Hello,

We sell toys to families and would like a remote control walking robot for children of five to nine, with the remote worn on the wrist like a watch. We expect to make 200,000 a year. It is a cheap product, and cost weighs more than refinement.

The robot should go forward and back and turn both ways on hard floors, at 100 mm/s or more, with arms and legs moving as it goes. It must not topple, whatever position its legs have reached. It plays songs, lights its eyes and records the child's voice. Children will force the wheels and arms by hand, and nothing may break. Posed arms should stay where they are put.

Standing with its arms down, it must fit a gift box 260 mm high, 210 mm wide and 110 mm deep inside. It should weigh no more than 500 g with cells. It runs on three AA cells (IEC LR6, up to 14.5 by 50.5 mm, 4.5 V together), and its drive may take 3 W while walking.

The remote runs on one CR2032 (20 by 3.2 mm) and should be no more than 75 mm across. It should fit wrists from 130 to 180 mm round and work from 3 m away indoors.

Both products must pass EN 71 and EN 62115. Cell doors may open only with a tool, and their fasteners must stay with the doors.

We are toy moulders and assemble by hand at benches. Please keep to one kind of screwdriver, and avoid moulds with side slides wherever you can.

Kind regards,
Product manager, toys

## Design

**Walking without balancing**

A robot that really steps must carry its weight over one foot at a time. With feet 67 mm apart and tyres reaching 17.6 mm from each foot's centre, the body would have to sway at least 33.5 − 17.6 = 16 mm each way. That needs extra hip joints, and the robot could still fall in mid-step. I keep both feet on the floor instead. Hidden wheels move the robot, and the legs only rock to look like walking.

Each foot rests on two driven wheels 14 mm behind the ankle and a roller 49.4 mm ahead of it. With the weight over the ankle, the wheels carry 49.4/63.4 = 78 % of it, which gives grip.

**One motor in each foot**

One shared motor would be cheaper, but it can't turn the robot both ways without a shifting gear. Motors in the torso would have to drive through a moving knee and ankle. So each foot gets its own 130-size motor, lying lengthwise: 0.3 A at 4.5 V and 8,000 rpm. The pair takes 2 × 0.3 × 4.5 = 2.7 W.

A 9:27 crown stage and three 10:30 spur stages give 81:1. The 24 mm wheels then run at 8,000/81 = 99 rpm, or 124 mm/s. One spur stage fewer would give 372 mm/s, too fast for a timed toy, and a third of the torque.

At 60 % efficiency the axle gets 0.8 × 81 × 0.6 = 39 mN·m, or 39/12 = 3.2 N at the tyres of each foot. Rolling drag of a tenth of the 4.9 N limit weight needs 0.5 N from both feet together, so plenty is left to rock legs and arms.

A child who forces the wheels would load the teeth without limit. A spring-loaded toothed clutch on the axle therefore gives way at about 75 mN·m, an estimate still to be tested. The last tooth pair then sees 75/7.5 = 10 N. On 2 mm of face at module 0.5, with a form factor of 0.25, that is 40 MPa, against a yield of about 65 MPa for acetal.

**Legs that rock under an upright body**

An eccentric on the axle, with 1.8 mm throw, pushes a rod that meets the shin 13 mm behind the ankle. The shin rocks by 1.8/13, or 8° each way. Knee and ankle turn on 3 mm steel pins.

The rod ties only shin to foot, so the body could still fold at the knee. A levelling link parallel to the shin, 13 mm ahead of knee and ankle and 12 mm below them, keeps thigh and sole level with each other. The thighs are screwed into the torso.

The two motors drift out of step, so both feet may stand forward at once. The ankle then lies 34 × sin 8° = 4.7 mm ahead of the knee, and the wheels touch the floor only 9.3 mm behind it. The sole hangs 1.5 mm above the floor, and its heel lands after about 4° of backward lean.

**Arms that swing and can be forced**

Separate arm motors would add cost and leads. Instead a rod rises from each shin to a 5 mm crank at the shoulder and swings the arm through about 18° in all.

A fixed joint would let a child's pull reach this linkage. Detents would hold the arm only in steps. An O-ring between crank stub and shoulder ball holds any pose and slips at about 60 mN·m, to be tested, while an arm held out asks about 10. The slip limits the rod's load to 13 N. O-rings also brake the arm hinge, elbow, wrist and neck. The neck stops at 30° each way because wires pass through it.

**Shells for simple moulds**

At 200,000 a year nearly every plastic piece earns a mould. The body is ABS: tough, well coloured, easy to cement, and good for tapping screws. Head and torso have walls of 1.5 mm, the limbs mostly 1.3 mm. Each limb is two half shells, so most bosses, bores and pivots draw straight out. Coloured caps and covers use pegs and cement.

Slides remain in the moulds of the torso's back, the thighs' two front halves, both halves of the gear case, the shoulder stub, the remote's back and the strap. Gears, rods and links are acetal, which runs well on steel and ABS. Wheels are PP with TPE tyres, and the visor is tinted PC. The axle is headed from wire, and the cell contacts are stamped.

**Cells, boards and leads**

Three cells don't divide between two feet, so they lie side by side in the torso's back. Three at 14.5 mm need 43.5 mm, and the bay is 44.6 mm wide. The slide switch cuts all power.

The main board carries controller, sound memory, motor bridges and record switch. It faces the open chest, so every lead is plugged before the front goes on. Two wires run down each leg and eight through the neck. Cells, motors, speaker and microphone have different plugs, so none fits a socket that would harm it.

The link is infrared. Radio would see round corners, but it costs more and needs its own approval. The receiver looks out through the visor.

**The wrist remote**

One silicone mat makes all five keys over a round board, with the coin cell underneath. The remote is 66 mm across. The strap threads under two bridges on its back, over the cell's door. Both cell doors have a captive screw, held by a nylon washer behind its thread.

**Building and opening it**

Gears, motor and axle are laid in the gear case's tray and the lid is screwed on; eccentric, rod and wheels follow. The foot closes round this drive and the levelling link. Thigh, arm rod and shin come next.

Legs, arms and head are laid into the torso's back, then board, button and chest. Six screws from behind close the torso. All 52 screws are 2.3 mm tapping screws with one head, for one driver. To reach a foot drive, the torso is opened and the arm and leg on that side are taken out; then sole, shin and foot are unscrewed.

**Check against the brief**

- Box: met. 230 of 260 mm high, about 184 of 210 mm wide as it stands, and 95 of 110 mm deep, or about 104 with one foot forward and the other back.
- Mass: met, 435 g of 500 with cells.
- Speed: met by calculation at 4.5 V, 124 mm/s against 100. To be tested on tired cells: 3.6 V may give only about 124 × 3.6/4.5 = 99 mm/s. If it falls short, the gear ratio must come down.
- Drive power: met, 2.7 W of 3 at the motors' rated load. With sound the whole robot draws about 1 A, or 4.5 W.
- Turning both ways: met, by separate motors.
- Songs, eyes and recording: not shown. Speaker, microphone and record button are drawn, but the boards are bare; their circuits must be designed and tested.
- Toppling: the centre of mass must be worked out against the 9.3 mm above, and the robot tested with both feet forward and on sudden stops.
- Forced wheels and arms: clutch and O-rings are there; slip torques, wear and the fixed stops of neck and arms to be tested.
- Posed arms: 60 mN·m against 10 at the shoulder; to be tested after wear.
- Cells and doors: met. Cells take 43.5 of 44.6 mm across and 50.5 of 55 mm along; each door has its captive screw.
- Remote's width: met, 66 mm of 75.
- Wrist: missed at the small end. The tightest loop is 169 mm along the outside, or 169 − 2π × 1.6 = 159 mm inside. The loosest, 195 mm inside, covers the large end. Small wrists need a second, shorter strap, which isn't drawn yet.
- 3 m range: to be tested, also from behind, where the receiver doesn't look. If that fails, a second receiver must face aft.
- EN 71 and EN 62115: to be tested.
- One driver: met. Slides: eight moulds still need them, which the buyer has yet to agree to.
- Cost: not costed. Moulds, parts and bench time must be priced before release.

I accept some weak spots for the price. The receiver looks forward and only about 25° upward, so a hand 0.6 m above the head must be at least 1.3 m away. Moves are timed without encoders, so the robot won't hold an exact line. With 1.5 mm under the soles it is no toy for carpet. The axles run in greased plastic bores, whose life is to be tested.

design.py (build123d, millimetres) builds the pieces and their assembly, and ends with product, the parts list, where each made piece names the folder of its shop programs. Its other words: bodies: what moves as one, the first standing still; joins: how the copies of a body hold; joints: a tree, each at 0 in the pose drawn; stops: copies that meet at the end of a range; loops: pins that close a linkage; couples: gears, screws, belts and cables; rolls: how it runs on the floor; springs: their two ends; cables: drawn only; order: each copy with the way it comes from, and how far; show: about six seconds of the product at work; along: threaded on before the wire is fixed; beside: lies by the product; yearly: how many are made in a year; spec: the ratings, loads, sizes and flows of such a product; drives: what moves each axis; tools: tool points with their payload. Part 1 of 4:

FILE: design.py
import math
from bisect import bisect
from collections import namedtuple
from functools import cache
from itertools import accumulate

from build123d import *


# A Form is the skin of one half of a shell, which rises along Z from its parting plane.
# reach: from the centre to the rim toward +X, +Y, -X, -Y. corners: how square each quadrant of the rim is (2: an ellipse).
# full: how square the rise is in the four directions. taper: how much slimmer it gets toward +Y and -Y.
Form = namedtuple("Form", "centre reach height corners full taper", defaults=[(0, 0)])
# An upright plug of two poles on a board: its middle, its pitch, and its height when mated.
Plug = namedtuple("Plug", "at pitch height")

# ---- Moulding and screws
WALL, LIMB_WALL = 1.5, 1.3
DRAFT, CORE_DRAFT, SKIN_DRAFT = 1.0, 0.6, 1.5
SHUT_DRAFT = 3  # of a hidden opening's edge, where one half of the mould shuts on the other
COVE = 0.7  # inside radius between walls
CEMENT = 0.05  # gap under a cemented trim piece
TALL = 42  # higher than any half shell
SCREW_D, SCREW_HEAD_D, SCREW_HEAD_H = 2.3, 4.4, 1.9  # pan head tapping screw 2.3
PILOT_D, PILOT_DEPTH, CLEAR_D = 1.84, 9.5, 2.6
BOSS_D, WELL_D, WELL_BORE, SEAT = 4.4, 6.8, 4.7, 2.2
SPIGOT_D, SPIGOT_H, SPIGOT_PLAY = 3.8, 1.0, 0.15
PEG_D, PEG_HOLE = 2.5, 2.6
PRESS, PINION_PRESS, PIN_PRESS = 0.04, 0.05, 0.04  # interference of plastic on the knurled axle, the knurled motor shaft and the trapped leg pins
LEAD, LAND = 0.4, 3  # lead-in of pegs, pins' seats and pilots, and the straight length that grips a pressed pin
CAPTIVE_L, WAIST_D, WAIST_L, RETAINER = 7, 1.7, 2.6, (1.9, 4, 0.4)  # a cell door's screw, and the washer behind its thread (bore, outside, thickness)

# ---- Joints that are posed by hand: an O-ring in a groove of the journal rubs in the bore
RING_BORE, NECK_RING_BORE, RING_CORD, RING_GROOVE = 7, 14, 1, 1.3  # O-rings 7 x 1 and 14 x 1, squeezed by a fifth to a quarter
JOURNAL_R, JOURNAL_BORE, RING_STRETCH = 4.2, 8.6, 0.1  # an arm's ring slips at about 60 mN m; the arm held out asks 10
STUB_RING_BORE, STUB_R, DRUM_RING_BORE, DRUM_R, JOURNAL_PLAY = 11, 6.3, 12, 6.8, 0.2  # shoulder and elbow: O-rings 11 x 1 and 12 x 1, squeezed by 15 %

# ---- Axes; x is to the robot's left, -y is forward
LEFT, RIGHT = SIDES = (1, -1)
HEAD_Z, TORSO_Z = 195, 128
BALL_X, BALL_Z, SHOULDER_TILT = 46, 153.5, 22
SPREAD, SPREAD_RANGE = 27, (18, 80)  # the arm's angle from plumb
NECK_RANGE = 30
UPPER_ARM, ELBOW_NECK, ELBOW_BEND, FOREARM_L = 19, 3, 16, 42
THIGH_X, SHIN_X, FOOT_X = 30.5, 31.5, 33.5
KNEE_Z, ANKLE_Z = 85, 51
LINK_OFFSET = (-13, -12)  # the levelling link's pins, from knee and ankle (y, z)
LEG_ROD_PIN, ARM_ROD_PIN = (13, 55.5), (5.5, 66)  # in the shin (y, z)
THROW = 1.8  # of the eccentric: it rocks the leg 8 degrees each way
CRANK_R, CRANK_AT = 5, -24  # the shoulder crank's ball, from the centre of the shoulder

# ---- Head; X across, Y up from the ears, Z out of the parting plane
HEAD = Form((0, 0), (40, 32.6, 40, 33.5), 36, (2.5, 2.5, 2.45, 2.45), (2.4, 3.1, 2.4, 3.1))
NAPE = HEAD._replace(height=33, full=(2.3, 2.5, 2.3, 2.5))
VISOR_OUTLINE = [(0, 30.5, 70), (29.3, 18.3, 1.5), (29.3, -22.5, 9), (0, -28.5, 95)]
VISOR_SUNK, VISOR_WALL, VISOR_FLANGE, VISOR_BACK = 0.1, 1.2, 1.75, 2.85
VISOR_FROM, VISOR_SKIRT = 13, 1.4
BROW_HALF, BROW_FROM, BROW_PROUD = 30, 17.5, 1.4
CHEEK_OUTLINE = [(0, 12), (8, 12, 3), (11, 2, 1), (17, 1, 2), (15, -17, 6), (0, -22)]  # (out of the parting, up)
CHEEK_PROUD = 0.6
CROWN_OUTLINE = [(0, 16), (9.5, 16, 3), (13.2, -3, 30), (9.3, -21, 3), (0, -21)]
CROWN_T, CROWN_PEGS = 1.0, (-6, 6)
EAR_R, EAR_T, EAR_DISH, EAR_PEGS, EAR_Y = 11, 2.3, 0.5, (-4, 4), -1.5
EAR_X, EAR_SEAT_R = 41, (11.6, 15)
FIN_OUTLINE, FIN_T = [(0, 17), (2.5, 17, 1), (3.6, 8), (0, 8)], 2
HEAD_SCREWS = [(x, y) for x in (-33.5, 33.5) for y in (-12.7, 12.7)]
NECK_R, NECK_FOOT, NECK_JOURNAL_R, NECK_BORE, NECK_FLANGE_R, NECK_FLANGE_T = 15, -35.3, 7.7, 15.6, 10.2, 2
NECK_LUG_W, NECK_LUG_R = 3, 12.8
MIC_SLOT, MIC_D, MIC_H, MIC_AT = (3, 1.4), 6, 2.7, (0, -30.6, 8.5)
SPEAKER_D, SPEAKER_H, SPEAKER_Z = 28, 4.5, 26.5
GRILLE_D, GRILLE_RINGS = 1.6, ((4.5, 6), (9, 12))
EYE_X, EYE_Y, EYE_PITCH, EYE_DOT = 11.5, -4, (4.7, 3.9), (2.3, 2.8)
MASK_T, LIGHT_BOX, LIGHT_BOX_Z = 1.2, (42, 15), 25
DIFFUSER, DIFFUSER_T, DIFFUSER_R = (LIGHT_BOX[0] + 2, LIGHT_BOX[1] + 2), 0.5, 3
RECEIVER_AT, RECEIVER_WINDOW_D = (19.5, -17), 7  # lens, funnel and window share one axis
FUNNEL_D, FUNNEL_Z = 5, (21, 26)  # from the receiver's lens to its window
EYE_BOARD, EYE_BOARD_R, EYE_BOARD_Y, EYE_BOARD_Z, BOARD_T = (48, 38), 2, -0.5, 15.4, 1.2
EYE_SCREWS = [(-15, -16.3), (15, 13.5)]

# ---- Torso; X across, Y up, Z out of the parting plane
CHEST = Form((0, -1), (35, 32.3, 35, 32.5), 24.5, (3.6, 3.6, 2.35, 2.35), (2.1, 2.4, 2.1, 2.6))
BACK = CHEST._replace(height=22)
PROW = [(16.8, 31.3, 0), (16.4, 30.85, 11.5), (6, 30.8, 16.3), (16.8, 22.5, 18.8), (6, 22.5, 21.3), (10.5, 15, 23.7), (9.5, -1, 26.6),
        (25, -1, 16), (25, 18, 9), (8, -9.5, 25), (17, -8, 18.5), (6, -16, 19.5)]
PROW_EXTRA = 1.2  # wall under the chest plate's recess
COLLAR_TOP, COLLAR_T, COLLAR_BUSH_R = 31.6, 2.6, 11
PAD_OUTLINE, PAD_PROUD = [(23, 22, 1), (27, 7.5, 1.5), (40, 10), (40, 30), (29, 30)], 0.7
PLATE_OUTLINE, PLATE_SUNK, PLATE_PROUD = [(0, 30.9), (15.3, 30.9), (15.3, 22.5, 2), (9.5, 15.8, 1.5), (0, 15.8)], 1.1, 0.5
PLATE_PEGS = [(-7, 21), (7, 21)]
TRIM_OUTLINE, TRIM_PROUD, TRIM_FROM = [(0, -18.8), (10, -18.8, 3), (10.8, -39), (0, -39)], 1.4, 4
TRIM_RIBS, TRIM_PEGS = [(-24, 10), (-26, 8), (-28, 5)], [(-5, -23), (5, -23)]
BUTTON_OUTLINE = [(0, 5.5), (8.5, 5.5, 2), (10, -6, 1.5), (6.5, -6.5, 1), (5, -9, 1), (0, -9)]
BUTTON_FACE, BUTTON_FLANGE_Z, BUTTON_Y = 28.6, 20, -2
BUTTON_TRAVEL, BUTTON_FREE = 0.3, 0.4  # the switch's stroke, and the play that keeps it from being held down
PILL_AT, PILL_SIZE, PILL_LEAN, PILL_DOT, PILL_PITCH = (19, 2.5), (3.2, 7), 25, 1.0, 1.9
VENT_AT, VENT_SIZE, VENT_LEAN = (20.5, -8), (1.6, 5), -25
LINE_DEPTH = 0.4
BELT_LINE = [(9, -1), (16.2, -1), (17.6, 0), (18.1, -0.6), (16.5, -1.8), (9, -1.8)]  # runs from the button to each pill
SOCKET_FACE, SOCKET_R, SOCKET_FLARE = -11.7, 9, 0.4
BEARING_RIB, BEARING_RIB_HALF = (-18.7, -17.1), 11
HIP_SCREWS, HIP_SEAT, COLLAR_SCREW = [(10.5, -23), (16.5, -13.5)], 7.3, (19, 23)
MAIN_BOARD, MAIN_BOARD_Y = (41, 28), 6  # it lies on the parting plane, on bosses of the back
MAIN_SCREWS, MAIN_POST = [(-17, -4.5), (17, 16.5)], (-17, 16.5)  # the post backs the board where plugs are pushed in
SUPPLY_PLUG = Plug((16, -4.7), 2, 8)  # JST PH, entered from the front
MOTOR_PLUG = Plug((16, 2), 1.5, 5.6)  # JST ZH, which the cells' plug doesn't fit
HEAD_PLUG, HEAD_PLUG_H = (0, 16.6), 6.3  # JST SH, entered from the front
SOUND_PLUG, FLAT_PLUG_H = (20.6, -3), 1.5  # at the eye board's edges
SPEAKER_PITCH, MIC_PITCH = 1.25, 1  # Molex PicoBlade and JST SH: neither plug fits the other's socket
HARNESS = [("+3V", "orange"), ("GND", "black"), ("EYES", "yellow"), ("IR", "green"), ("MIC", "white"), ("GND", "black"), ("VBAT", "red"), ("SPEAKER", "blue")]  # from pin 1, which lies toward +X on both boards
TACT_W, TACT_H, TACT_PLUNGER_D, TACT_GUIDE, TACT_TOP = 6, 3.5, 3.5, 2.6, 13  # tactile switch 6 x 6 x 13
BUTTON_LEGS, BUTTON_LEG_D, BUTTON_PIN_D, BUTTON_LEG_GAP = [(-9.6, BUTTON_Y), (9.6, BUTTON_Y)], 3, 1.4, 0.8  # they stand this far off the board, over posts of the back
CELL_D, CELL_L, CELL_PITCH = 14.3, 50.3, 14.8  # IEC LR6 (AA)
BAY, BAY_Y, BAY_FLOOR, BAY_RIM, BAY_WALL, DOOR_T = (44.6, 55), -1, 16, 31, 1.9, 2
DOOR_SCREW, DOOR_TABS, DOOR_TAB = (26.6, BAY_Y), [BAY_Y + s * 14 for s in (-1, 1)], (8, 1.2)
DOOR_EAR, DOOR_SWING = (3, 2.4, 9), 6  # the ear's reach past the screw, its half widths at tip and root; the door is hooked in at this angle
DOOR_RIB, DOOR_RIB_H, DOOR_RIB_R, DOOR_RIBS = (1.1, 49), 3.5, 0.5, (-CELL_PITCH / 2, CELL_PITCH / 2, BAY[0] / 2 - 0.9)  # between the cells and inside the rim
CONTACT_T, CONTACT_W, CONTACT_H, CONTACT_BARB = 0.4, 12.4, 12.5, 0.3
CONTACT_TAG, TAG_HOLE_D, TAG_HOLE_Y = (3.4, 5), 1.2, -3.2
DIMPLE_D, DIMPLE_H = 2.4, 0.6  # meets a plus pole ahead of the slot's lips, or centres a spring
CELL_SPRING_D, CELL_SPRING_WIRE, CELL_SPRING_FREE = 4.5, 0.4, 7
SWITCH_AT, SWITCH_FACE = (-28.1, 0.5), 19.4
SWITCH_BODY, SWITCH_KNOB, SWITCH_TRAVEL, SWITCH_PITCH, SWITCH_PIN_L = (6.7, 12.8, 6.5), (3, 3.9, 5), 2.2, 4.7, 3.5  # slide switch SS-12D10

# ---- Shoulder; X along its axis from the centre of the ball, Y up, Z out of the parting plane
BALL_R, BALL_FLAT, BALL_WALL, ARMOUR_PROUD = 15.2, -11.5, 2.4, 1.3
ARMOUR_OUTLINE = [(-14, 20), (18, 20), (9.3, 8, 1.5), (10.8, -3, 8), (3, -10.3, 6), (-5, -9.3, 3), (-14, -17)]
DIAL_R, DIAL_GROOVE, DIAL_PROUD, DIAL_DOT, DIAL_HAND = 7, 1.0, 0.5, 2.4, 1
BALL_SCREW = (2, 10.4)
STUB_HEAD_R, STUB_HEAD_T, STUB_FLANGE_R, STUB_BORE = 7.4, 2, 7.5, 6.4
CRANK_T, CRANK_BALL_D, CRANK_NECK_D = 1.6, 4.2, 2.8

# ---- Arm; X aft, Y up along the limb, Z out of the parting plane
HUB_R, HUB_HALF, TRUNNION_RING, TRUNNION_END = 6.2, 6.5, 8.8, 10.8
CUFF_R, CUFF_FROM, ELBOW_R, ARM_SCREW_Y = 7.1, 16.6, 5.3, -10
UPPER_ARM_WALL = 1.6
STEM_L, STEM_RING, STEM_HEAD_R, STEM_HEAD_T = 3, 1.6, 5.8, 2.5  # the wrist's stem
ELBOW_MOUTH, DRUM_RING, DRUM_END, DRUM_RIB, DRUM_PEG = 1.8, 4.7, 6, (3.6, 7.3), 3  # the elbow's drum, as depths in the forearm
FOREARM_SECTIONS = [(0, 6.8), (-3, 9), (-13, 12), (-27, 14), (-36, 13.2), (-FOREARM_L, 9.2)]  # (along, half width)
FOREARM_FLAT, FOREARM_ROUND = 0.6, 0.35  # its flats and the radius of their edges, in half widths
FOREARM_SCREWS = [(0, -10.5), (0, -31)]
# the fist: X toward the back of the hand, Y up from the wrist
HAND_OUTLINE = [(-6, -1.6, 1), (11, -1.6, 2.5), (12, -12, 10), (7, -23, 4), (-2.5, -24, 2.5), (-4, -14, 3)]
FINGER_OUTLINE = [(0, -13), (0, -23.2), (-9, -22, 2), (-16.5, -14, 2.5), (-13, -8, 1), (-6, -1.8), (0, -1.8)]
THUMB_OUTLINE = [(-3, -1.7), (-15.5, -2.5, 1.5), (-16.5, -9.5, 1.5), (-9, -11, 2), (-3, -9)]
HAND_HALF, FINGER_HALF, FINGER_STEP, WRIST_R = 11, 9.2, 0.6, 7
GRIP_AT, GRIP_D, KNUCKLES, KNUCKLE_D = (-6.5, -13.5), 3.6, [(-10.6, -15.4), (-1.5, -18.5)], 4.6
HAND_DIAL_Y, HAND_DIAL_R, HAND_DIAL_X = -10.5, 5, 12.8
HAND_PLATE_LINE, FINGER_CREASE, KNUCKLE_DOT = [(6.4, 0), (7.4, 0), (8.2, -12), (4.4, -25), (3.4, -25), (7.2, -12)], (-6.6, -22.7), 2.6
FIST_PEGS = [(6, -7), (3.5, -17.5)]
HAND_ROOM = [(-3.6, -3.4), (8.8, -3.4), (9.7, -12), (5.3, -21), (-0.8, -21.8), (-2.2, -14)]
FINGER_ROOM = [(-3.8, -20.8), (-8.2, -20), (-14.2, -14), (-12.2, -10.6), (-10.2, -14.6), (-8, -17), (-3.8, -17)]
THUMB_ROOM, HEEL_ROOM = [(-5.4, -3.6), (-13.8, -4.2), (-14.4, -7.9), (-9, -9), (-4.8, -7.6)], [(-5.6, -4.4), (-10.2, -8.4), (-4.6, -10)]

# ---- Thigh; X outward, Y up from the knee, Z out of the parting plane
THIGH = Form((-1.5, 17), (13.5, 17, 14.7, 14.5), 14.3, (3, 3, 2.3, 4), (3, 2.6, 3, 3.6), (0.08, 0))
THIGH_TRIM = [(3, 45), (-3, 31), (-11, 21.5), (-22, 13.5), (-26, 45)]  # what is cut away inside the torso
THIGH_PANEL, THIGH_PANEL_PROUD = [(-7, 12.3, 1), (5, 12.3, 1), (8.5, 5, 1), (-10.5, 5, 1)], 0.6
HIP_DIAL_AT, HIP_DIAL_R, HIP_DIAL_TILT, HIP_PLAY = (11.3, 25.5), 5.3, 22, 0.25
THIGH_SEAM, THIGH_SCREW = (2.2, 2.7, 3, 30), (3, 13)  # the seam is scribed, and the halves part front from back
HIP_LUG = [(-12, 15.5), (-27.5, 15.5, 4.4), (-16.3, 34.2, 4.4)]  # the hollow lug that the torso grips
HIP_LUG_FRONT, HIP_LUG_BACK, HIP_LUG_H = [(-12, 34.2, 4), (-2, 30), (-5, 21)], [(-9, 34.2, 3), (-9, 20)], 4.5  # at the back it leaves room for the arm rod
HIP_SLEEVE_D, HIP_PILOT_D, HIP_PILOT_H = 6.6, 4.6, 1.4
HIP_PASSAGE = (-9.2, -3.8, 15, 34)  # for the arm rod and the motor's leads
TONGUE_HALF, TONGUE_DEEP, TONGUE_FOOT = 10.5, 12, -11.5
FORK_T, FORK_R, KNEE_EAR_R = (2, 2.6), 4.4, 3.6  # the tongue's inner and outer cheek, which carry the knee's and the link's pin
ROD_GUIDE = (2.5, 8, 3.5)  # the rib that keeps the arm rod in its plane: from, to, and its edge
PIN_D, PIN_BORE, ANKLE_PIN_L, KNEE_PIN_L = 3, 3.1, 35, 32  # ISO 2338 pins

# ---- Shin; X aft, Y up from the knee, Z out of the parting plane
SHIN = Form((-2.5, -26), (24.5, 26.5, 23.5, 14), 22.5, (3.6, 3.2, 4.5, 4.5), (4, 5, 3.4, 4), (0.14, 0))
SIDE_PLATE = [(-15.5, -34, 3), (12, -34, 3), (11, -6, 2), (7.5, -6, 1), (0, -13, 3), (-7.5, -6, 1), (-11, -6, 2)]
SIDE_PLATE_PROUD, HATCH_AT, HATCH_SIZE = 1.3, (-1.5, -26), (17, 8)
LUG_R, LUG_FROM, LUG_TO, LUG_RING, LUG_RING_DEPTH = 6, 13.2, 17.6, (4.4, 3.4), 0.5
KNEE_OPENING, SHIN_SCREWS = (-13.8, 14), [(-19.5, -31.5), (17, -19)]
PIN_BOSS_D, PIN_BOSS_FROM = 5.8, 14.3
PIN_SLOT = 0.3  # the inner half's seat for the ankle pin is so much longer toward the knee: the two halves shrink apart by 0.14 each way
ROD_PEG_D, ROD_PEG_BORE, ROD_PEG_CORE, ROD_POST_D, ROD_PEG_IN, ROD_PLAY = 4.2, 4.3, 2.4, 5.6, 2.5, 0.15  # the rods turn on shouldered pegs of the outer half
ANKLE_LIP = (-22.5, -34.6, 0.35)  # rear end, top and depth of the recess over the instep
ANKLE_PLAY = (2.2, 1)  # of the shin's opening, ahead of and behind the foot's collar
GUARD_OUTLINE, GUARD_FACE, GUARD_BACK = [(0, 0.5), (12.6, 0.5, 2.5), (6.2, -21, 2.5), (0, -21)], 27.6, 14.4
GUARD_LEAN, GUARD_SLOT, GUARD_SLOT_Y, GUARD_PEGS = 5, (10.5, 2.8), -7.5, (-11.5, -16.5)

# ---- Foot; X aft from the ankle, Y up from the floor, Z out of the parting plane
SOLE_UNDER, SOLE_TOP, FOOT_FROM = 1.5, 2.8, 4.5
FOOT = Form((-9, FOOT_FROM), (43, 38.5, 50, 38.5), 27.5, (3, 2.55, 2.55, 3), (3.1, 2.7, 2.15, 2.7))
ANKLE, ANKLE_HALF, ANKLE_TOP, ANKLE_CORNER = (-19.5, 18), 16.2, 46.5, 5
ANKLE_LUG_D, ANKLE_LAND, ANKLE_SLOTS = 6.4, 3, [(-16.6, -9, 2.2), (-9.6, -5, 6.5), (7.5, 16.6, 12.6)]  # slots: from, to, half width
TRUNNION_D, TRUNNION_L, TRUNNION_BOSS_D = 4, 4, 7  # the levelling link's lower pivot
FOOT_SCREWS = [(-39, 29.8), (23, 27)]  # the front one lies 3 higher, over the gear case
COVER_OUTLINE, COVER_PROUD = [(-27, 5, 1.5), (12, 5, 1.5), (8, 27, 4), (-17, 27, 4)], 2.3
COVER_SLOT, COVER_SLOT_AT, COVER_PEGS = (11, 2.4), (-5, 10.5), [(-15, 16), (1, 16)]
TOE_OUTLINE, TOE_PEGS = [(0, 28, 0.8), (8.6, 23.2, 40), (16.6, 17, 0.8), (13.6, 4.9, 0.8), (0, 4.9)], (11, 21)
INSTEP_OUTLINE, INSTEP_PEGS = [(0, -46.3, 0.8), (7.8, -42.8, 40), (15.3, -37.3, 0.8), (13, -22, 3), (0, -22)], (-27, -37)
CAP_T = 1.0

# ---- Foot drive, in the foot's coordinates
MODULE, PRESSURE, SHIFT, BACKLASH, CENTRES, PINION_ADDENDUM = 0.5, 20, 0.3, 0.05, 10, 0.96
PINION_TEETH, CROWN_TEETH, SMALL_TEETH, LARGE_TEETH = 9, 27, 10, 30
WHEEL_D, RIM_D, WHEEL_W, WHEEL_AT, TYRE_STRETCH = 24, 20, 4.6, 13, 0.5
WHEEL_HUB_D, AXLE_FLOAT = 7.4, 0.15  # the hub is the axle's thrust face
AXLE_AT, AXLE_D, AXLE_END_D, AXLE_LEAD = (14, WHEEL_D / 2), 2.5, 2, 0.4  # clutch and eccentric are pressed home against its steps
CROWN_AT, FIRST_SPUR_ANGLE = (-5, 14.3), 62
CROWN_RADII, CROWN_TIP, CROWN_ROOT, CROWN_BACK = (6.5, 7.7), -1.95, -3, -4.2
GEAR_W, SMALL_W, GEAR_PLANES = 1.8, 3, (-1.5, 0.6, 3.1)
GEAR_PIN_D, GEAR_PIN_L, GEAR_BORE, GEAR_BOSS_D = 1.5, 16, 1.6, 3.5
GEAR_PLAY, CROWN_FLOAT, CROWN_PAD_D = 0.1, 0.05, 2.4  # a pad backs the crown wheel's rim where the pinion pushes it away
MOTOR_D, MOTOR_FLATS, MOTOR_L, MOTOR_EDGE, MOTOR_SHAFT_D, MOTOR_SHAFT_L = 20, 15, 25, 0.7, 2, 8.3  # 130-size motor
MOTOR_NOSE, MOTOR_TAIL, MOTOR_FACE, PINION_L, PINION_END = (6, 1.6), (10, 2), -18, 5.5, 0.9
CLUTCH_R, CLUTCH_T, CLUTCH_TEETH, CLUTCH_TOOTH_H, HUB_D = 4.6, 1.7, 6, 0.5, 5
CLUTCH_SPRING_D, CLUTCH_SPRING_WIRE, CLUTCH_SPRING_SEAT, CLUTCH_SPRING_FREE = 3.6, 0.45, -6, 14
ECCENTRIC_D, ECCENTRIC_FLANGE, ROD_W, ROD_EYE = 8.8, (11, 0.9), 3.2, 1.3
LINK_EYE, ROD_FORK = 1.9, 1.8  # the wall round the link's pins and round the shoulder's ball
LEG_ROD, ARM_ROD, LEVELLING_LINK = (2.4, 4.4, 1.6), (2.6, 1.6, 3.4), (3.4, 1.6, 3)  # thickness, and how far the middle reaches fore and aft
CASE_INSIDE, CASE_HALF, CASE_WALL, MOTOR_PLAY = 7.7, 9.1, 1.2, 0.15
CASE_OUTLINE = [(-52.6, 3, 1), (23.8, 3, 2), (23.8, 18, 8), (13, 33, 8), (-9, 33, 6), (-18, 30.6, 3), (-19, 25.8), (-46.5, 25.8, 3), (-52.6, 18, 4)]
CASE_SCREWS, CASE_PEGS, CASE_PEG_L = [(-14.5, 28.2), (2.8, 6.4), (-49.2, 16)], [(-30, 15), (-2, 29)], 3
CASE_EARS, EAR_HOLE_AT, EAR_UNDER, CASE_EAR_H, SOLE_SEAT = (-39, -7), 12.7, 5.2, 7.2, 3.6  # the sole is screwed to them from below
ROLLER_AT, ROLLER_D, ROLLER_W = (-49.4, 5), 10, 8

# ---- Wristwatch remote; X across, Y toward the top key, Z out of its face
REMOTE_AT, REMOTE_LEAN = (117, -36.5), 25
FACE_R, CASE_R, FACE_T, SKIRT_FROM = 33, 31.5, 1.6, 3
SCALLOPS = [((0, 60.7), 38), ((-33, -29), 21), ((33, -29), 21)]
BASE_T, BASE_BACK, DECK_Z, DECK_T, DECK_RING = 1.6, -1.8, 12, 1.5, (25.4, 26.4)
KEY_UP = [(0, 15), (8, 15, 2.5), (11, 5, 1.5), (0, 5)]
KEY_CENTRE = [(0, 1.3), (12, 1.3, 2), (12, -9.2, 2), (0, -9.2)]
KEY_DOWN = [(0, -13.2), (11, -13.2, 1.5), (7.4, -22.3, 2.5), (0, -22.3)]
KEY_SIDE = [(11.5, 16.2, 1.5), (20, 19, 2), (25.3, 8.8, 25), (26.4, -3.3, 2), (17.6, -5.4, 1.5), (16, 5.5, 25)]
KEY_PADS, KEY_TOP, KEY_PLAY, MAT_T, KEY_TRAVEL = [(0, 10), (0, -4), (0, -17.5), (-20, 6.5), (20, 6.5)], 17.3, 0.3, 1, 0.8
WEB_RISE, WEB_RUN, WEB_T = 0.8, 1.6, 0.5  # the shallow web that each key folds on
WEB_UNDER = (-0.8, 1.4)  # its underside runs from within the key's edge to so far outside it
AIR_CHANNEL = (1.5, 0.3)  # width and depth, in the mat's underside
KEY_WALL, KEY_ROOF, KEY_RIB, PILL_D, PILL_T = 1.5, 2, 4.6, 4, 0.5
MAT_PEGS, MAT_PEG_D = [(-14.5, -10.5), (14.5, -10.5), (0, 18.5)], 1.5  # the mat is pushed onto them, and they locate the board
REMOTE_BOARD_R, REMOTE_BOARD_Z = 29.3, 5.6
REMOTE_SCREWS, REMOTE_SEAT = [(-21, -13), (21, -13), (-8.5, 24), (8.5, 24)], 3.8
COIN_D, COIN_H = 20, 3.2  # CR2032
HOLDER, HOLDER_FLOOR, HOLDER_PAD, HOLDER_PAD_X = (28.4, 16, 5.5), 1.5, (2.6, 3.6), 14.65  # Keystone 1060
COIN_DOOR_SCREW, COIN_DOOR_HEEL, COIN_DOOR_LEDGE, COIN_DOOR_TAB = 22, -19.5, 1.4, (1.8, 8, 1.3)  # tab: reach, width, thickness
COIN_DOOR = [(COIN_DOOR_HEEL, 6.5, 2), (-9, 12.5, 4), (10, 12.5, 4), (COIN_DOOR_SCREW + 3.5, 3, 2)]  # one side of it
EMITTER_D, EMITTER_Z, EMITTER_PINS = 3, 3.5, 23.5
STRAP_W, STRAP_T, STRAP_FRONT, STRAP_BENDS = 37, 1.6, 87, (7, 4.2, 4.6)  # inside radii: heel, toe, top
STRAP_END, STRAP_TAIL, STRAP_LINE = 42, 31, (2.5, 0.7, 0.25)  # the straight ends at the back; the line along its edge: set in, width, depth
STRAP_HOLE, STRAP_HOLES, STRAP_PITCH, STRAP_FIRST_HOLE = 3.2, 4, 12, 26  # from the tip
STUD_AT, STUD_D, STUD_HEAD_D, KEEPER_AT, KEEPER_L, KEEPER_SIDE = 6, 3, 5, 17, 8, 2  # from the buckle's end
BRIDGE_Y, BRIDGE_W, BRIDGE_T, BRIDGE_PINCH = 18.5, 5.4, 2, 0.15  # the strap runs under two bridges, with the cell's door between them


# ======== Shapes that several pieces use
def shape(corners, grow=0):
    """A face through corners (x, y) or (x, y, radius), grown all round by so much."""
    area = sum(a[0] * b[1] - b[0] * a[1] for a, b in zip(corners, corners[1:] + corners[:1]))
    corners = corners if area > 0 else corners[::-1]
    points, moved = [Vector(c[:2]) for c in corners], []
    for k, corner in enumerate(corners):
        into, out = (points[k] - points[k - 1]).normalized(), (points[(k + 1) % len(points)] - points[k]).normalized()
        at = points[k] + (into + out).cross(Vector(0, 0, grow)) / (1 + into.dot(out))
        moved.append((at, corner[2] + grow * math.copysign(1, into.cross(out).Z) if len(corner) > 2 else 0))
    face = Face(Wire.make_polygon([at for at, _ in moved]))
    for at, radius in moved:
        if radius > 0.1:
            face = face.fillet_2d(radius, face.vertices().sort_by_distance(at)[:1])
    return face


def flipped(corners):
    return [(-c[0], *c[1:]) for c in corners]


def twin(corners, grow=0):
    """A face that is symmetric about X = 0, from the corners of its right half."""
    right = [c for c in corners if c[0] or len(c) > 2]
    return shape(right + flipped([c for c in right if c[0]])[::-1], grow)


def oblong(x0, x1, y0, y1, radius=0, grow=0):
    return shape([(x, y, radius) if radius else (x, y) for x, y in ((x0, y0), (x1, y0), (x1, y1), (x0, y1))], grow)


def centred(size, at=(0, 0), radius=0, grow=0):
    return oblong(at[0] - size[0] / 2, at[0] + size[0] / 2, at[1] - size[1] / 2, at[1] + size[1] / 2, radius, grow)


def pill(size):
    return centred(size, radius=min(size) / 2 - 0.05)


def disc(d, at=(0, 0)):
    return Pos(*at) * Face(Wire.make_circle(d / 2))


def slab(face, z0, z1, draft=DRAFT):
    """A face drawn from z0 to z1; it narrows on the way by the draft, or widens if that is negative."""
    solid = Solid.extrude(Pos(0, 0, z0) * face, (0, 0, z1 - z0))
    walls = [f for f in solid.faces() if abs(f.normal_at().Z) < 0.5]
    return solid.draft(walls, Plane((0, 0, z0), z_dir=(0, 0, z1 - z0)), draft) if draft else solid


def pad(face, z0, z1, radius, draft=DRAFT, only=None):
    """A slab with its top edges rounded: all of them, or those along one axis."""
    solid = slab(face, z0, z1, draft)
    edges = solid.faces().sort_by(Axis.Z)[-1].edges()
    return solid.fillet(radius, edges.filter_by(only, tolerance=3) if only else edges)


def coved(room, radius=COVE):
    """A room under a skin, with the corner between its roof and its upright walls rounded."""
    room = room.solid()
    roof = room.faces().filter_by(GeomType.BSPLINE).sort_by(SortBy.AREA)[-1]
    walls = [edge for face in room.faces() if face != roof and abs(face.normal_at().Z) < 0.1 for edge in face.edges()]
    return room.fillet(radius, [edge for edge in roof.edges() if edge in walls])


def turned(profile, axis=Axis.Y):
    """A body of revolution about X, Y or Z through (radius, distance along the axis)."""
    body = Solid.revolve(Face(Wire.make_polygon([(r, 0, h) for r, h in profile])), 360, Axis.Z)
    return {0: Rot(0, 90, 0), 1: Rot(-90, 0, 0) * Rot(0, 0, 90), 2: Rot()}[tuple(axis.direction).index(1)] * body


def peg(at, d, z0, z1, draft=CORE_DRAFT):
    """A round pin or bore of diameter d at z0, which narrows toward z1."""
    return Pos(*at) * turned([(0, z0), (d / 2, z0), (d / 2 - abs(z1 - z0) * math.tan(math.radians(draft)), z1), (0, z1)], Axis.Z)


def pilot(at, d, z0, z1):
    """A peg from z0 whose end at z1 has a lead-in."""
    neck = z1 - math.copysign(LEAD, z1 - z0)
    slim = d / 2 - abs(neck - z0) * math.tan(math.radians(CORE_DRAFT))
    return Pos(*at) * turned([(0, z0), (d / 2, z0), (slim, neck), (slim - LEAD, z1), (0, z1)], Axis.Z)


def seat(at, d, z0, z1, land=0):
    """A bore with a lead-in at its mouth z0, which narrows to the diameter d at z1."""
    inward = math.copysign(1, z1 - z0)
    throat = d / 2 + (abs(z1 - z0) - LEAD - land) * math.tan(math.radians(CORE_DRAFT))
    return Pos(*at) * turned([(0, z0), (throat + LEAD, z0), (throat, z0 + inward * LEAD), *[(d / 2, z1 - inward * land)] * (0 < land < abs(z1 - z0) - LEAD - 0.01), (d / 2, z1), (0, z1)], Axis.Z)


def slotted_seat(at, d, longer, z0, z1):
    """A seat that is so much longer along Y than its width d."""
    x, y = at
    ends = [seat((x, y + s * longer / 2), d, z0, z1) for s in (-1, 1)]
    section = ends[0].intersect(Plane.XZ.offset(longer / 2 - y)).faces()[0]
    return Solid.extrude(section, (0, longer, 0)) + ends


def rod(d, h0, h1, axis):
    return turned([(0, h0), (d / 2, h0), (d / 2, h1), (0, h1)], axis)


def upper(solid):
    """What lies above the parting plane."""
    return solid & slab(oblong(-99, 99, -99, 99), 0, TALL, 0)


def form_point(form, turn, rise):
    """The point of a skin at an angle round its rim and an angle up from the parting plane."""
    c, s = math.cos(turn), math.sin(turn)
    across, along = (0 if c >= 0 else 2), (1 if s >= 0 else 3)
    n = form.corners[{(0, 1): 0, (2, 1): 1, (2, 3): 2, (0, 3): 3}[across, along]]
    m = form.full[across] * c * c + form.full[along] * s * s
    rim = (abs(c) ** n + abs(s) ** n) ** (-1 / n)
    x, y = rim * c * form.reach[across], rim * s * form.reach[along]
    ray = (abs(math.cos(rise)) ** m + abs(math.sin(rise)) ** m) ** (-1 / m)
    z = ray * math.sin(rise) * form.height
    r = ray * math.cos(rise) * (1 - math.tan(math.radians(SKIN_DRAFT)) * z / math.hypot(x, y))
    slim = 1 - form.taper[along // 2] * (math.hypot(r * y / form.reach[along], 0.15) - 0.15)
    return form.centre[0] + r * x * slim, form.centre[1] + r * y, z * slim


def even_steps(curve, start, end, count):
    """count + 1 values from start to end that lie evenly along a curve."""
    fine = [start + (end - start) * k / 120 for k in range(121)]
    points = [curve(t) for t in fine]
    run = [0, *accumulate(math.dist(a, b) for a, b in zip(points, points[1:]))]
    spots = [(min(bisect(run, s := run[-1] * k / count), 120), s) for k in range(count + 1)]
    return [fine[i - 1] + (fine[i] - fine[i - 1]) * (s - run[i - 1]) / (run[i] - run[i - 1]) for i, s in spots]


@cache
def form_net(form, around=44, rings=14, step=0.001):
    """Rings of points and normals on a skin, from its rim to its crown."""
    net = []
    for turn in even_steps(lambda t: form_point(form, t, 0), math.pi / 2, 2.5 * math.pi, around)[:-1]:
        at = lambda t, rise: Vector(form_point(form, t, rise))
        rises = even_steps(lambda rise: form_point(form, turn, rise), 0, math.radians(87), rings)
        net.append([(at(turn, r), (at(turn + step, r) - at(turn - step, r)).cross(at(turn, r + step) - at(turn, r)).normalized()) for r in rises])
    return list(zip(*net))


@cache
def dome(form, inset=0):
    """The solid under a skin, set in (or out, if negative) along its normals."""
    rings = [[p - normal * inset for p, normal in ring] for ring in form_net(form)]
    rings[0] = [p - Vector(normal.X, normal.Y).normalized() * inset for p, normal in form_net(form)[0]]
    rings[-1] = [Vector(p.X, p.Y, form.height - inset) for p in rings[-1]]
    return Solid.make_loft([Wire([Edge.make_spline(ring, periodic=True, parameters=list(range(len(ring) + 1)))]) for ring in rings])


@cache
def whole(form, inset=0, back=None):
    """Both halves of a skin as one solid."""
    return dome(form, inset) + dome(back or form, inset).mirror(Plane.XY)


def raised(form, face, proud):
    return dome(form, -proud) & slab(face, 0, TALL)


def sunk(form, face, depth, z0=8):
    return slab(face, z0, TALL, -DRAFT) - dome(form, depth)


def boss(at, z0=0):
    """A screw boss that stands on the wall and ends at z0, with its pilot hole."""
    return peg(at, BOSS_D, z0, TALL, -CORE_DRAFT) - peg(at, PILOT_D, z0, z0 + PILOT_DEPTH)


def spigot(at, z0=0):
    return peg(at, SPIGOT_D, z0, z0 - SPIGOT_H) - peg(at, PILOT_D, z0, z0 - SPIGOT_H, -CORE_DRAFT)


def well(at, z0=0):
    return peg(at, WELL_D, z0, TALL, -CORE_DRAFT)


def well_bore(at, floor=SEAT):
    return peg(at, WELL_BORE, floor, TALL, -CORE_DRAFT)


def well_holes(at):
    """Counterbore, clearance hole and the recess that takes the other half's spigot."""
    return [well_bore(at), peg(at, CLEAR_D, 0, SEAT, 0), peg(at, SPIGOT_D + SPIGOT_PLAY, 0, SPIGOT_H)]


def less(solid, cutters):
    for cutter in cutters:
        solid -= cutter
    return solid


def other_hand(piece):
    """The mirror image of a piece, about its parting plane."""
    with BuildPart() as part:
        add(piece)
        mirror(about=Plane.XY, mode=Mode.REPLACE)
    return part.part


FRONT, SIDE = Location(Plane.XZ), Location(Plane.YZ)  # pieces that part in a front or a side view
TURNED_ROUND = Rot(0, 180, 0)


# ======== Head
def neck_room(inset):
    top = NECK_FOOT + 9
    floor = NECK_FOOT + 0.9 * inset
    room = turned([(0, top), (NECK_R - inset, top), (NECK_R - inset, floor + 0.3), (0, floor - 0.15)])
    return room.fillet(COVE, room.edges().filter_by(GeomType.CIRCLE).sort_by(Axis.Y)[:1])


def neck_flange_y():
    return NECK_FOOT - COLLAR_T - 0.25


def head_notches():
    """Half holes in the rim: the neck's bore and the seats of the ears' and the crown's pegs."""
    ears = [Pos(0, EAR_Y + y) * rod(PEG_HOLE, s * 36, s * 44, Axis.X) for s in (-1, 1) for y in EAR_PEGS]
    crown = [Pos(x, 0) * rod(PEG_HOLE, 28, 37, Axis.Y) for x in CROWN_PEGS]
    return [rod(NECK_RING_BORE - 3, NECK_FOOT - 6, NECK_FOOT + 5, Axis.Y), *ears, *crown]


def ear_seats(inset):
    cone = [(0, EAR_X - 4), (EAR_SEAT_R[1], EAR_X - 4), (EAR_SEAT_R[0], EAR_X - EAR_DISH - 2 * CEMENT), (0, EAR_X - CEMENT)]
    return [upper(Pos(0, EAR_Y) * turned([(max(r - inset, 0), s * (x - inset)) for r, x in cone], Axis.X)) for s in (-1, 1)]


def head_room(form, inset):
    return dome(form, inset) + upper(neck_room(inset)) + ear_seats(inset)


def head_outside(form):
    foot, flange = NECK_FOOT, neck_flange_y()
    groove = [(NECK_RING_BORE / 2, foot), (NECK_RING_BORE / 2, foot - RING_GROOVE), (NECK_JOURNAL_R, foot - RING_GROOVE - 0.05)]
    with BuildPart() as head:
        add(dome(form))
        add(raised(form, oblong(-BROW_HALF, BROW_HALF, BROW_FROM, 45), BROW_PROUD))
        for s in (-1, 1):
            add(dome(form, -CHEEK_PROUD) & Rot(0, -90, 0) * slab(shape(CHEEK_OUTLINE), s * 30, s * 45, 0))
        add(ear_seats(0))
        add(upper(turned([(0, foot + 7), (NECK_R, foot + 7), (NECK_R, foot + 0.25), *groove, (NECK_JOURNAL_R, flange), (NECK_FLANGE_R, flange - 0.1),
                          (NECK_FLANGE_R, flange - NECK_FLANGE_T + 0.1), (0, flange - NECK_FLANGE_T - 0.25)])))
    return head.part


def visor_window():
    return slab(twin(VISOR_OUTLINE), 14, TALL, CORE_DRAFT)


def mic_slot():
    return Pos(0, NECK_FOOT + 1.3 + MIC_SLOT[1] / 2) * slab(centred(MIC_SLOT), NECK_R - 3, TALL, 0)


def make_head_front():
    x, y, z = MIC_AT
    cradle = slab(oblong(-4.4, 4.4, NECK_FOOT, y), z, NECK_R, CORE_DRAFT) - peg((x, y), MIC_D + 0.15, z, NECK_R, 0)
    with BuildPart() as front:
        add(head_outside(HEAD))
        add(less(head_room(HEAD, WALL), [cradle, *map(boss, HEAD_SCREWS)]), mode=Mode.SUBTRACT)
        add([spigot(at) for at in HEAD_SCREWS])
        add([visor_window(), mic_slot(), *head_notches()], mode=Mode.SUBTRACT)
    return front.part


def grille():
    return [(0, 0)] + [(r * math.cos(2 * math.pi * k / n), r * math.sin(2 * math.pi * k / n)) for r, n in GRILLE_RINGS for k in range(n)]


def make_head_back():
    flange = neck_flange_y()
    cradle = turned([(SPEAKER_D / 2 + 0.1, SPEAKER_Z - 2), (SPEAKER_D / 2 + 1.2, SPEAKER_Z - 2), (SPEAKER_D / 2 + 1.4, TALL),
                     (SPEAKER_D / 2 - 1.2, TALL), (SPEAKER_D / 2 - 1, SPEAKER_Z), (SPEAKER_D / 2 + 0.06, SPEAKER_Z)], Axis.Z)
    at_cradle_root = lambda edge: all(p.Z > SPEAKER_Z + 1 and abs(math.hypot(p.X, p.Y) - SPEAKER_D / 2) < 2 for p in edge.positions([0, 0.5, 1]))
    root = NECK_LUG_W / 2 + 5 * math.tan(math.radians(NECK_RANGE))  # the lug's flanks meet the collar's stops flat
    lug = [(-root, NECK_LUG_R - 5), (root, NECK_LUG_R - 5), (NECK_LUG_W / 2, NECK_LUG_R), (-NECK_LUG_W / 2, NECK_LUG_R)]
    with BuildPart() as back:
        add(head_outside(NAPE))
        extrude(Pos(0, flange - 0.2) * FRONT * shape(lug), NECK_FLANGE_T - 0.25, dir=(0, -1, 0))
        add(less(head_room(NAPE, WALL), [cradle, *map(well, HEAD_SCREWS)]), mode=Mode.SUBTRACT)
        for at in HEAD_SCREWS:
            add(well_holes(at), mode=Mode.SUBTRACT)
        add([peg(at, GRILLE_D, SPEAKER_Z + 1, TALL, 0) for at in grille()], mode=Mode.SUBTRACT)
        add(head_notches(), mode=Mode.SUBTRACT)
        fillet(back.edges().filter_by(at_cradle_root), COVE)
    return back.part


def behind_visor(depth, grow):
    """What lies so deep under the head's skin, within the visor's outline grown by so much. Its corners stay round."""
    outline = [(x, y, max(r, 1.5 * COVE - grow)) for x, y, r in VISOR_OUTLINE]
    return dome(HEAD, depth) & slab(twin(outline, grow), VISOR_FROM, TALL)


def visor_rooms(grow=0):
    """Behind the pane, and inside the skirt that takes the eye mask."""
    return [behind_visor(VISOR_SUNK + VISOR_WALL - grow, grow - 0.12 - VISOR_WALL), behind_visor(VISOR_BACK - grow, grow + VISOR_FLANGE - VISOR_SKIRT)]


def make_visor():
    with BuildPart() as visor:
        add(dome(HEAD, VISOR_SUNK) & slab(twin(VISOR_OUTLINE, -0.12), VISOR_FROM, TALL, CORE_DRAFT))
        add(dome(HEAD, WALL + CEMENT) & slab(twin(VISOR_OUTLINE, VISOR_FLANGE), VISOR_FROM, TALL))
        for room in visor_rooms():
            add(coved(room), mode=Mode.SUBTRACT)
    return visor.part


def mask_room(inset):
    return behind_visor(VISOR_BACK + CEMENT + inset, 0.25 - inset)


def receiver_funnel(grow=0):
    narrow, wide = FUNNEL_D / 2 + grow, RECEIVER_WINDOW_D / 2 + grow
    return Pos(*RECEIVER_AT) * turned([(0, FUNNEL_Z[0]), (narrow, FUNNEL_Z[0]), (wide, FUNNEL_Z[1]), (wide + 0.3, TALL), (0, TALL)], Axis.Z)

def make_eye_mask():
    """Lies in the visor's skirt. The LEDs shine into its light box and out through the dots; the infrared receiver looks through its window."""
    box = lambda grow: centred(LIGHT_BOX, (0, EYE_Y), 2, grow)
    walls = slab(box(1.1), LIGHT_BOX_Z, TALL, -CORE_DRAFT) - slab(box(0), LIGHT_BOX_Z, TALL, CORE_DRAFT)
    room = (coved(mask_room(MASK_T)) - walls).solid()
    roots = [edge for edge in room.edges() if edge.bounding_box().min.Z > LIGHT_BOX_Z + 1 and box(1.5).is_inside((edge @ 0.5).project_to_plane(Plane.XY)) and not box(-1).is_inside((edge @ 0.5).project_to_plane(Plane.XY))]
    with BuildPart() as mask:
        add(coved(mask_room(0), MASK_T))
        add(less(room.fillet(MASK_T / 2, roots), [receiver_funnel(1), *(boss(at, EYE_BOARD_Z + BOARD_T) for at in EYE_SCREWS)]), mode=Mode.SUBTRACT)
        with BuildSketch(Plane.XY.offset(LIGHT_BOX_Z)):
            with Locations((-EYE_X, EYE_Y), (EYE_X, EYE_Y)), GridLocations(*EYE_PITCH, 4, 3):
                Rectangle(*EYE_DOT)
        extrude(amount=TALL - LIGHT_BOX_Z, mode=Mode.SUBTRACT)
        add(receiver_funnel(), mode=Mode.SUBTRACT)
    return mask.part


def make_diffuser():
    with BuildPart() as diffuser:
        with BuildSketch():
            RectangleRounded(*DIFFUSER, DIFFUSER_R)
        extrude(amount=DIFFUSER_T)
    return diffuser.part


def make_crown():
    under = -BROW_PROUD - CEMENT
    top = HEAD.reach[1] - under
    with BuildPart() as crown:
        add(FRONT * whole(HEAD, under - CROWN_T, NAPE) & slab(twin(CROWN_OUTLINE), 24, TALL, 3))
        add(FRONT * whole(HEAD, under, NAPE), mode=Mode.SUBTRACT)
        add([peg((x, 0), PEG_D, top + 0.3, top - 4) for x in CROWN_PEGS])
    return crown.part


def o_ring(bore):
    with BuildPart() as ring:
        Torus((bore + RING_CORD) / 2, RING_CORD / 2)
    return ring.part


def make_neck_ring():
    return o_ring(NECK_RING_BORE)


def make_ear():
    with BuildPart() as ear:
        add(turned([(0, 0), (3, 0), (EAR_R, -EAR_DISH), (EAR_R - 0.15, EAR_T - 1.2), (EAR_R - 1.2, EAR_T - 0.3), (5, EAR_T), (0, EAR_T)], Axis.Z))
        add(pad(twin(FIN_OUTLINE), EAR_T - 0.4 - FIN_T, EAR_T - 0.4, 0.6))
        add([peg((0, y), PEG_D, 0.5, -3.5) for y in EAR_PEGS])
    return ear.part


def bare_board(face, holes):
    with BuildPart() as board:
        extrude(face, BOARD_T, dir=(0, 0, 1))
        with Locations(*holes):
            Hole(CLEAR_D / 2)
    return board.part


def make_eye_board():
    return bare_board(centred(EYE_BOARD, (0, EYE_BOARD_Y), EYE_BOARD_R), EYE_SCREWS)


def make_speaker():
    with BuildPart() as speaker:
        add(turned([(0, 0), (SPEAKER_D / 2, 0), (SPEAKER_D / 2, -1.5), (9, -2.8), (6.5, -2.8), (6.5, -SPEAKER_H), (0, -SPEAKER_H)], Axis.Z))
    return speaker.part


def make_microphone():
    with BuildPart() as microphone:
        Cylinder(MIC_D / 2, MIC_H, align=(Align.CENTER, Align.CENTER, Align.MIN))
    return microphone.part


# ======== Torso
def shoulder_in_torso(side):
    """The shoulder's axes as the torso's halves see them."""
    return Pos(side * BALL_X, BALL_Z - TORSO_Z) * Rot(0, 90 - side * 90, 0) * Rot(0, 0, SHOULDER_TILT)


def socket(inset):
    face, r = SOCKET_FACE - inset, SOCKET_R - inset * (1 - SOCKET_FLARE)
    return turned([(0, face + 0.15), (r, face - 0.15), (r + SOCKET_FLARE * (face + 22), -22), (0, -22)], Axis.X)


def prow(inset):
    with BuildPart() as hull:
        ConvexPolyhedron([(s * (x - inset), min(y, y - inset * (y > 30)), max(z - inset, 0)) for x, y, z in PROW for s in (-1, 1)], align=None)
    return hull.part


def hip_opening(side, play=HIP_PLAY):
    room = dome(THIGH, -play) - Pos(-play, play) * slab(shape(THIGH_TRIM), -1, TALL, -DRAFT)
    room = Pos(THIGH_X, KNEE_Z - TORSO_Z) * room
    return room if side > 0 else room.mirror(Plane.YZ)


def torso_notches():
    neck = rod(NECK_BORE, COLLAR_TOP + 1, COLLAR_TOP - COLLAR_T - 1, Axis.Y)
    return [neck, *(shoulder_in_torso(s) * rod(2 * STUB_R + JOURNAL_PLAY, BEARING_RIB[0] - 0.7, SOCKET_FACE + 1, Axis.X) for s in (-1, 1))]


def collar():
    return upper(turned([(0, COLLAR_TOP + 0.25), (NECK_R, COLLAR_TOP - 0.25), (NECK_R, COLLAR_TOP - 7), (0, COLLAR_TOP - 7)]))


def torso_outside(form):
    with BuildPart() as torso:
        add(dome(form))
        add(collar())
        for side, outline in ((1, PAD_OUTLINE), (-1, flipped(PAD_OUTLINE))):
            add(raised(form, shape(outline), PAD_PROUD))
            add(upper(shoulder_in_torso(side) * socket(0)))
    return torso.part


def torso_room(form, inset):
    under, bush, r = COLLAR_TOP - inset, COLLAR_TOP - COLLAR_T + WALL - inset, COLLAR_BUSH_R - WALL + inset
    room = dome(form, inset) + upper(turned([(0, under + 0.25), (NECK_R - inset, under - 0.2), (NECK_R - inset, under - 6), (0, under - 6)]))
    room -= slab(oblong(-r, r, bush + 0.1, COLLAR_TOP + 1), 0, TALL, -CORE_DRAFT)
    for side in (-1, 1):
        room += upper(shoulder_in_torso(side) * socket(inset))
    return room


def bearing_ribs():
    rib = oblong(*BEARING_RIB, -BEARING_RIB_HALF, BEARING_RIB_HALF)
    return [Pos(s * BALL_X, BALL_Z - TORSO_Z) * Rot(0, 0, 90 - s * (90 - SHOULDER_TILT)) * slab(rib, 0, TALL, -CORE_DRAFT) for s in (-1, 1)]


def torso_screws():
    """Each screw's place, and where its bosses end: those at the hips grip the thighs' lugs."""
    return [((s * x, y), z) for s in (-1, 1) for (x, y), z in [*((at, HIP_LUG_H) for at in HIP_SCREWS), (COLLAR_SCREW, 0)]]


def button_window(draft=CORE_DRAFT):
    return slab(twin(BUTTON_OUTLINE, 0.25), BUTTON_FLANGE_Z, TALL, draft)


def make_torso_front():
    bosses = [boss(at, z) for at, z in torso_screws()]
    props = [slab(centred((2.6, 1.6), (0.8 - SWITCH_AT[0], SWITCH_AT[1] + s * SWITCH_PITCH / 2)), SWITCH_BODY[2] - SWITCH_FACE + 0.05, TALL, -CORE_DRAFT) for s in (-1, 1)]  # back the slide switch
    guide = slab(twin(BUTTON_OUTLINE, 1.4), BUTTON_FLANGE_Z + BUTTON_FREE, TALL, -CORE_DRAFT)
    with BuildPart() as front:
        add(torso_outside(CHEST))
        add(prow(0))
        add(slab(twin(PLATE_OUTLINE, 0.1), 9, TALL, -DRAFT) - Pos(0, 0, -PLATE_SUNK) * prow(0), mode=Mode.SUBTRACT)
        add(collar())
        for s in (-1, 1):
            place = Pos(s * PILL_AT[0], PILL_AT[1]) * Rot(0, 0, s * PILL_LEAN)
            add(raised(CHEST, place * pill((PILL_SIZE[0] + 1.2, PILL_SIZE[1] + 1.2)), PAD_PROUD))
            for k in (-1, 0, 1):
                add(sunk(CHEST, place * disc(PILL_DOT, (0, k * PILL_PITCH)), -0.2, 18), mode=Mode.SUBTRACT)
            add(sunk(CHEST, shape([(s * x, y) for x, y in BELT_LINE]), LINE_DEPTH, 18) - Pos(0, 0, -LINE_DEPTH) * prow(0), mode=Mode.SUBTRACT)
            add(sunk(CHEST, Pos(s * VENT_AT[0], VENT_AT[1]) * Rot(0, 0, s * VENT_LEAN) * pill(VENT_SIZE), LINE_DEPTH, 15), mode=Mode.SUBTRACT)
        add(less(torso_room(CHEST, WALL) + prow(WALL + PROW_EXTRA), [guide, *props, *bosses, *bearing_ribs()]), mode=Mode.SUBTRACT)
        add([spigot(at, z) for at, z in torso_screws()])
        add([prop.split(Plane.XY, Keep.BOTTOM) for prop in props])
        add([button_window(), *torso_notches()], mode=Mode.SUBTRACT)
        add([peg(at, PEG_HOLE, 10, TALL, 0) for at in PLATE_PEGS + TRIM_PEGS], mode=Mode.SUBTRACT)
        for side in (-1, 1):
            add(hip_opening(side), mode=Mode.SUBTRACT)
    return front.part


def bay_face(margin, radius):
    return centred((BAY[0] + 2 * margin, BAY[1] + 2 * margin), (0, BAY_Y), radius)


def back_room(inset):
    """The room in the torso's back, under the floor of the cell bay."""
    floor = BAY_FLOOR - 0.9 * inset
    room = (torso_room(BACK, inset) & slab(oblong(-50, 50, -50, 50), 0, floor, 0)) + pad(bay_face(BAY_WALL - 0.9 * inset, 2), 0, floor, COVE, CORE_DRAFT)
    pocket = centred(SWITCH_BODY, SWITCH_AT, grow=0.25 + (WALL - inset) / 2)
    return room + slab(pocket, 4, SWITCH_FACE + (WALL - inset) / 2, CORE_DRAFT)


def contact_places():
    """Middle, end (1: top) and width of the plates. The outer cells stand plus up, the middle one plus down."""
    bridge = CONTACT_W + CELL_PITCH
    return [(-CELL_PITCH / 2, 1, bridge), (CELL_PITCH / 2, -1, bridge), (CELL_PITCH, 1, CONTACT_W), (-CELL_PITCH, -1, CONTACT_W)]


def bay_room():
    """The cell bay, with ribs between the cells and slots that take the contact plates."""
    room = slab(bay_face(0, 1), BAY_FLOOR, TALL, -CORE_DRAFT)
    for s in (-1, 1):
        divider = slab(centred((1.3, BAY[1] - 12), (s * CELL_PITCH / 2, BAY_Y), 0.5), BAY_FLOOR, BAY_FLOOR + 4)
        room = (room - divider).solid()
    room = room.fillet(COVE, room.faces().sort_by(Axis.Z)[0].edges())
    for x, end, width in contact_places():
        wall = BAY_Y + end * BAY[1] / 2
        for s in (-1, 1):
            room -= slab(centred((4.4, 3.2), (x + s * (width / 2 + 1.2), wall)), BAY_FLOOR, BAY_FLOOR + 10, CORE_DRAFT)
    for x, end, width in contact_places():
        wall = BAY_Y + end * BAY[1] / 2
        room += slab(centred((width + 0.1, CONTACT_T + 0.1), (x, wall - end * (CONTACT_T + 0.1) / 2)), BAY_FLOOR, BAY_FLOOR + 11, -CORE_DRAFT)
    return room


def door_slots():
    return [slab(centred((5, DOOR_TAB[0] + 0.4), (-BAY[0] / 2 - 2, y)), BAY_RIM - DOOR_TAB[1] - 0.2, BAY_RIM + 0.05, 0) for y in DOOR_TABS]


def retainer_room(at, z, inward):
    return peg(at, RETAINER[1] + 0.2, z, z + inward * RETAINER[2], 0)


def make_torso_back():
    flange = neck_flange_y() + HEAD_Z - TORSO_Z
    stop = NECK_LUG_R * math.sin(math.radians(NECK_RANGE)) + NECK_LUG_W / 2 * math.cos(math.radians(NECK_RANGE))
    stops = [slab(centred((8, 6), (s * (stop + 4.05), flange + 0.8)), 7.2, TALL, -CORE_DRAFT) for s in (-1, 1)]
    keepers = [slab(centred((1.2, 6), (s * (arm_rod_x() - ARM_ROD[0] / 2 - 1), 7)), 4.5, TALL, -CORE_DRAFT) for s in (-1, 1)]
    keepers += [slab(centred((1.6, 5), (s * arm_rod_x(), crank_ball()[1] - TORSO_Z)), CRANK_R + CRANK_BALL_D / 2 + ROD_FORK + 0.35, TALL, -CORE_DRAFT) for s in (-1, 1)]  # hold the forks on their cranks
    posts = [boss(at) for at in flipped([*MAIN_SCREWS, *BUTTON_LEGS])] + [peg(*flipped([MAIN_POST]), 2.2, 0, TALL, -CORE_DRAFT)]
    ties = [slab(centred((4.4, 6), (s * COLLAR_SCREW[0], COLLAR_SCREW[1] + 4.5)), 2, TALL, -CORE_DRAFT) for s in (-1, 1)]
    with BuildPart() as back:
        add(torso_outside(BACK))
        add(slab(bay_face(BAY_WALL, 3), 0, BAY_RIM + DOOR_T, CORE_DRAFT))
        add(slab(oblong(-BAY[0] / 2 - 0.1, 40, -40, 40), BAY_RIM, TALL, -DRAFT), mode=Mode.SUBTRACT)
        add(pad(centred((SWITCH_BODY[0] + 6, SWITCH_BODY[1] + 4), (SWITCH_AT[0] + 1, SWITCH_AT[1]), 2), 0, SWITCH_FACE + 1.5, 1))
        add(slab(centred((8.8, 5.8), (DOOR_SCREW[0] - 1.5, DOOR_SCREW[1]), 2.8), BAY_RIM, 6, -CORE_DRAFT))
        add(less(back_room(WALL), [*stops, *keepers, *posts, *ties, *bearing_ribs(), *(well(at, z) for at, z in torso_screws())]), mode=Mode.SUBTRACT)
        add(bay_room(), mode=Mode.SUBTRACT)
        for at, z in torso_screws():
            add([well_bore(at, HIP_SEAT), peg(at, CLEAR_D, z, HIP_SEAT, 0), peg(at, HIP_PILOT_D + SPIGOT_PLAY, z, z + HIP_PILOT_H + 0.1)] if z else well_holes(at), mode=Mode.SUBTRACT)
        for x, end, width in contact_places()[2:]:
            add(slab(centred((CONTACT_TAG[0] + 0.4, 1), (x, BAY_Y + end * (BAY[1] / 2 - 0.5))), BAY_FLOOR - CONTACT_TAG[1] - 1, BAY_FLOOR, 0), mode=Mode.SUBTRACT)
        add(slab(centred((SWITCH_KNOB[0], SWITCH_KNOB[1] + SWITCH_TRAVEL), SWITCH_AT, grow=0.4), SWITCH_FACE, TALL, 0), mode=Mode.SUBTRACT)
        add([peg(DOOR_SCREW, PILOT_D, BAY_RIM, BAY_RIM - PILOT_DEPTH), retainer_room(DOOR_SCREW, BAY_RIM, -1), *door_slots(), *torso_notches()], mode=Mode.SUBTRACT)
        for side in (-1, 1):
            add(hip_opening(side), mode=Mode.SUBTRACT)
    return back.part


def make_cell_door():
    """Two tabs hook under the bay's wall beside the switch, and a screw holds the middle of the other edge."""
    edge, top, bottom = BAY[0] / 2 - 0.1, BAY_Y + BAY[1] / 2 + 1.5, BAY_Y - BAY[1] / 2 - 1.5
    rim, (reach, tip, root) = edge + 1.6, DOOR_EAR
    ear = [(rim, BAY_Y - root, 2), *((DOOR_SCREW[0] + reach, BAY_Y + s * tip, 2.5) for s in (-1, 1)), (rim, BAY_Y + root, 2)]
    with BuildPart() as door:
        add(slab(shape([(-edge, top), (-edge, bottom), (rim, bottom, 2.7), *ear, (rim, top, 2.7)]), 0, DOOR_T))
        add([slab(centred(DOOR_RIB, (x, BAY_Y)), 0, -DOOR_RIB_H) for x in DOOR_RIBS])
        inside = door.faces().filter_by(Plane.XY).group_by(Axis.Z)[1][0]
        fillet([line for foot in inside.inner_wires() for line in foot.edges()], DOOR_RIB_R)
        add([slab(oblong(-edge - 1.4, 2 - edge, y - DOOR_TAB[0] / 2, y + DOOR_TAB[0] / 2), 0, -DOOR_TAB[1]) for y in DOOR_TABS])
        with Locations((*DOOR_SCREW, DOOR_T)):
            Hole(CLEAR_D / 2)
    return door.part


def make_chest_plate():
    with BuildPart() as plate:
        add(Pos(0, 0, PLATE_PROUD) * prow(0) & slab(twin(PLATE_OUTLINE), 9, TALL))
        add(less(Pos(0, 0, CEMENT - PLATE_SUNK) * prow(0), [peg(at, PEG_D, TALL, 17.5, 0) for at in PLATE_PEGS]), mode=Mode.SUBTRACT)
    return plate.part
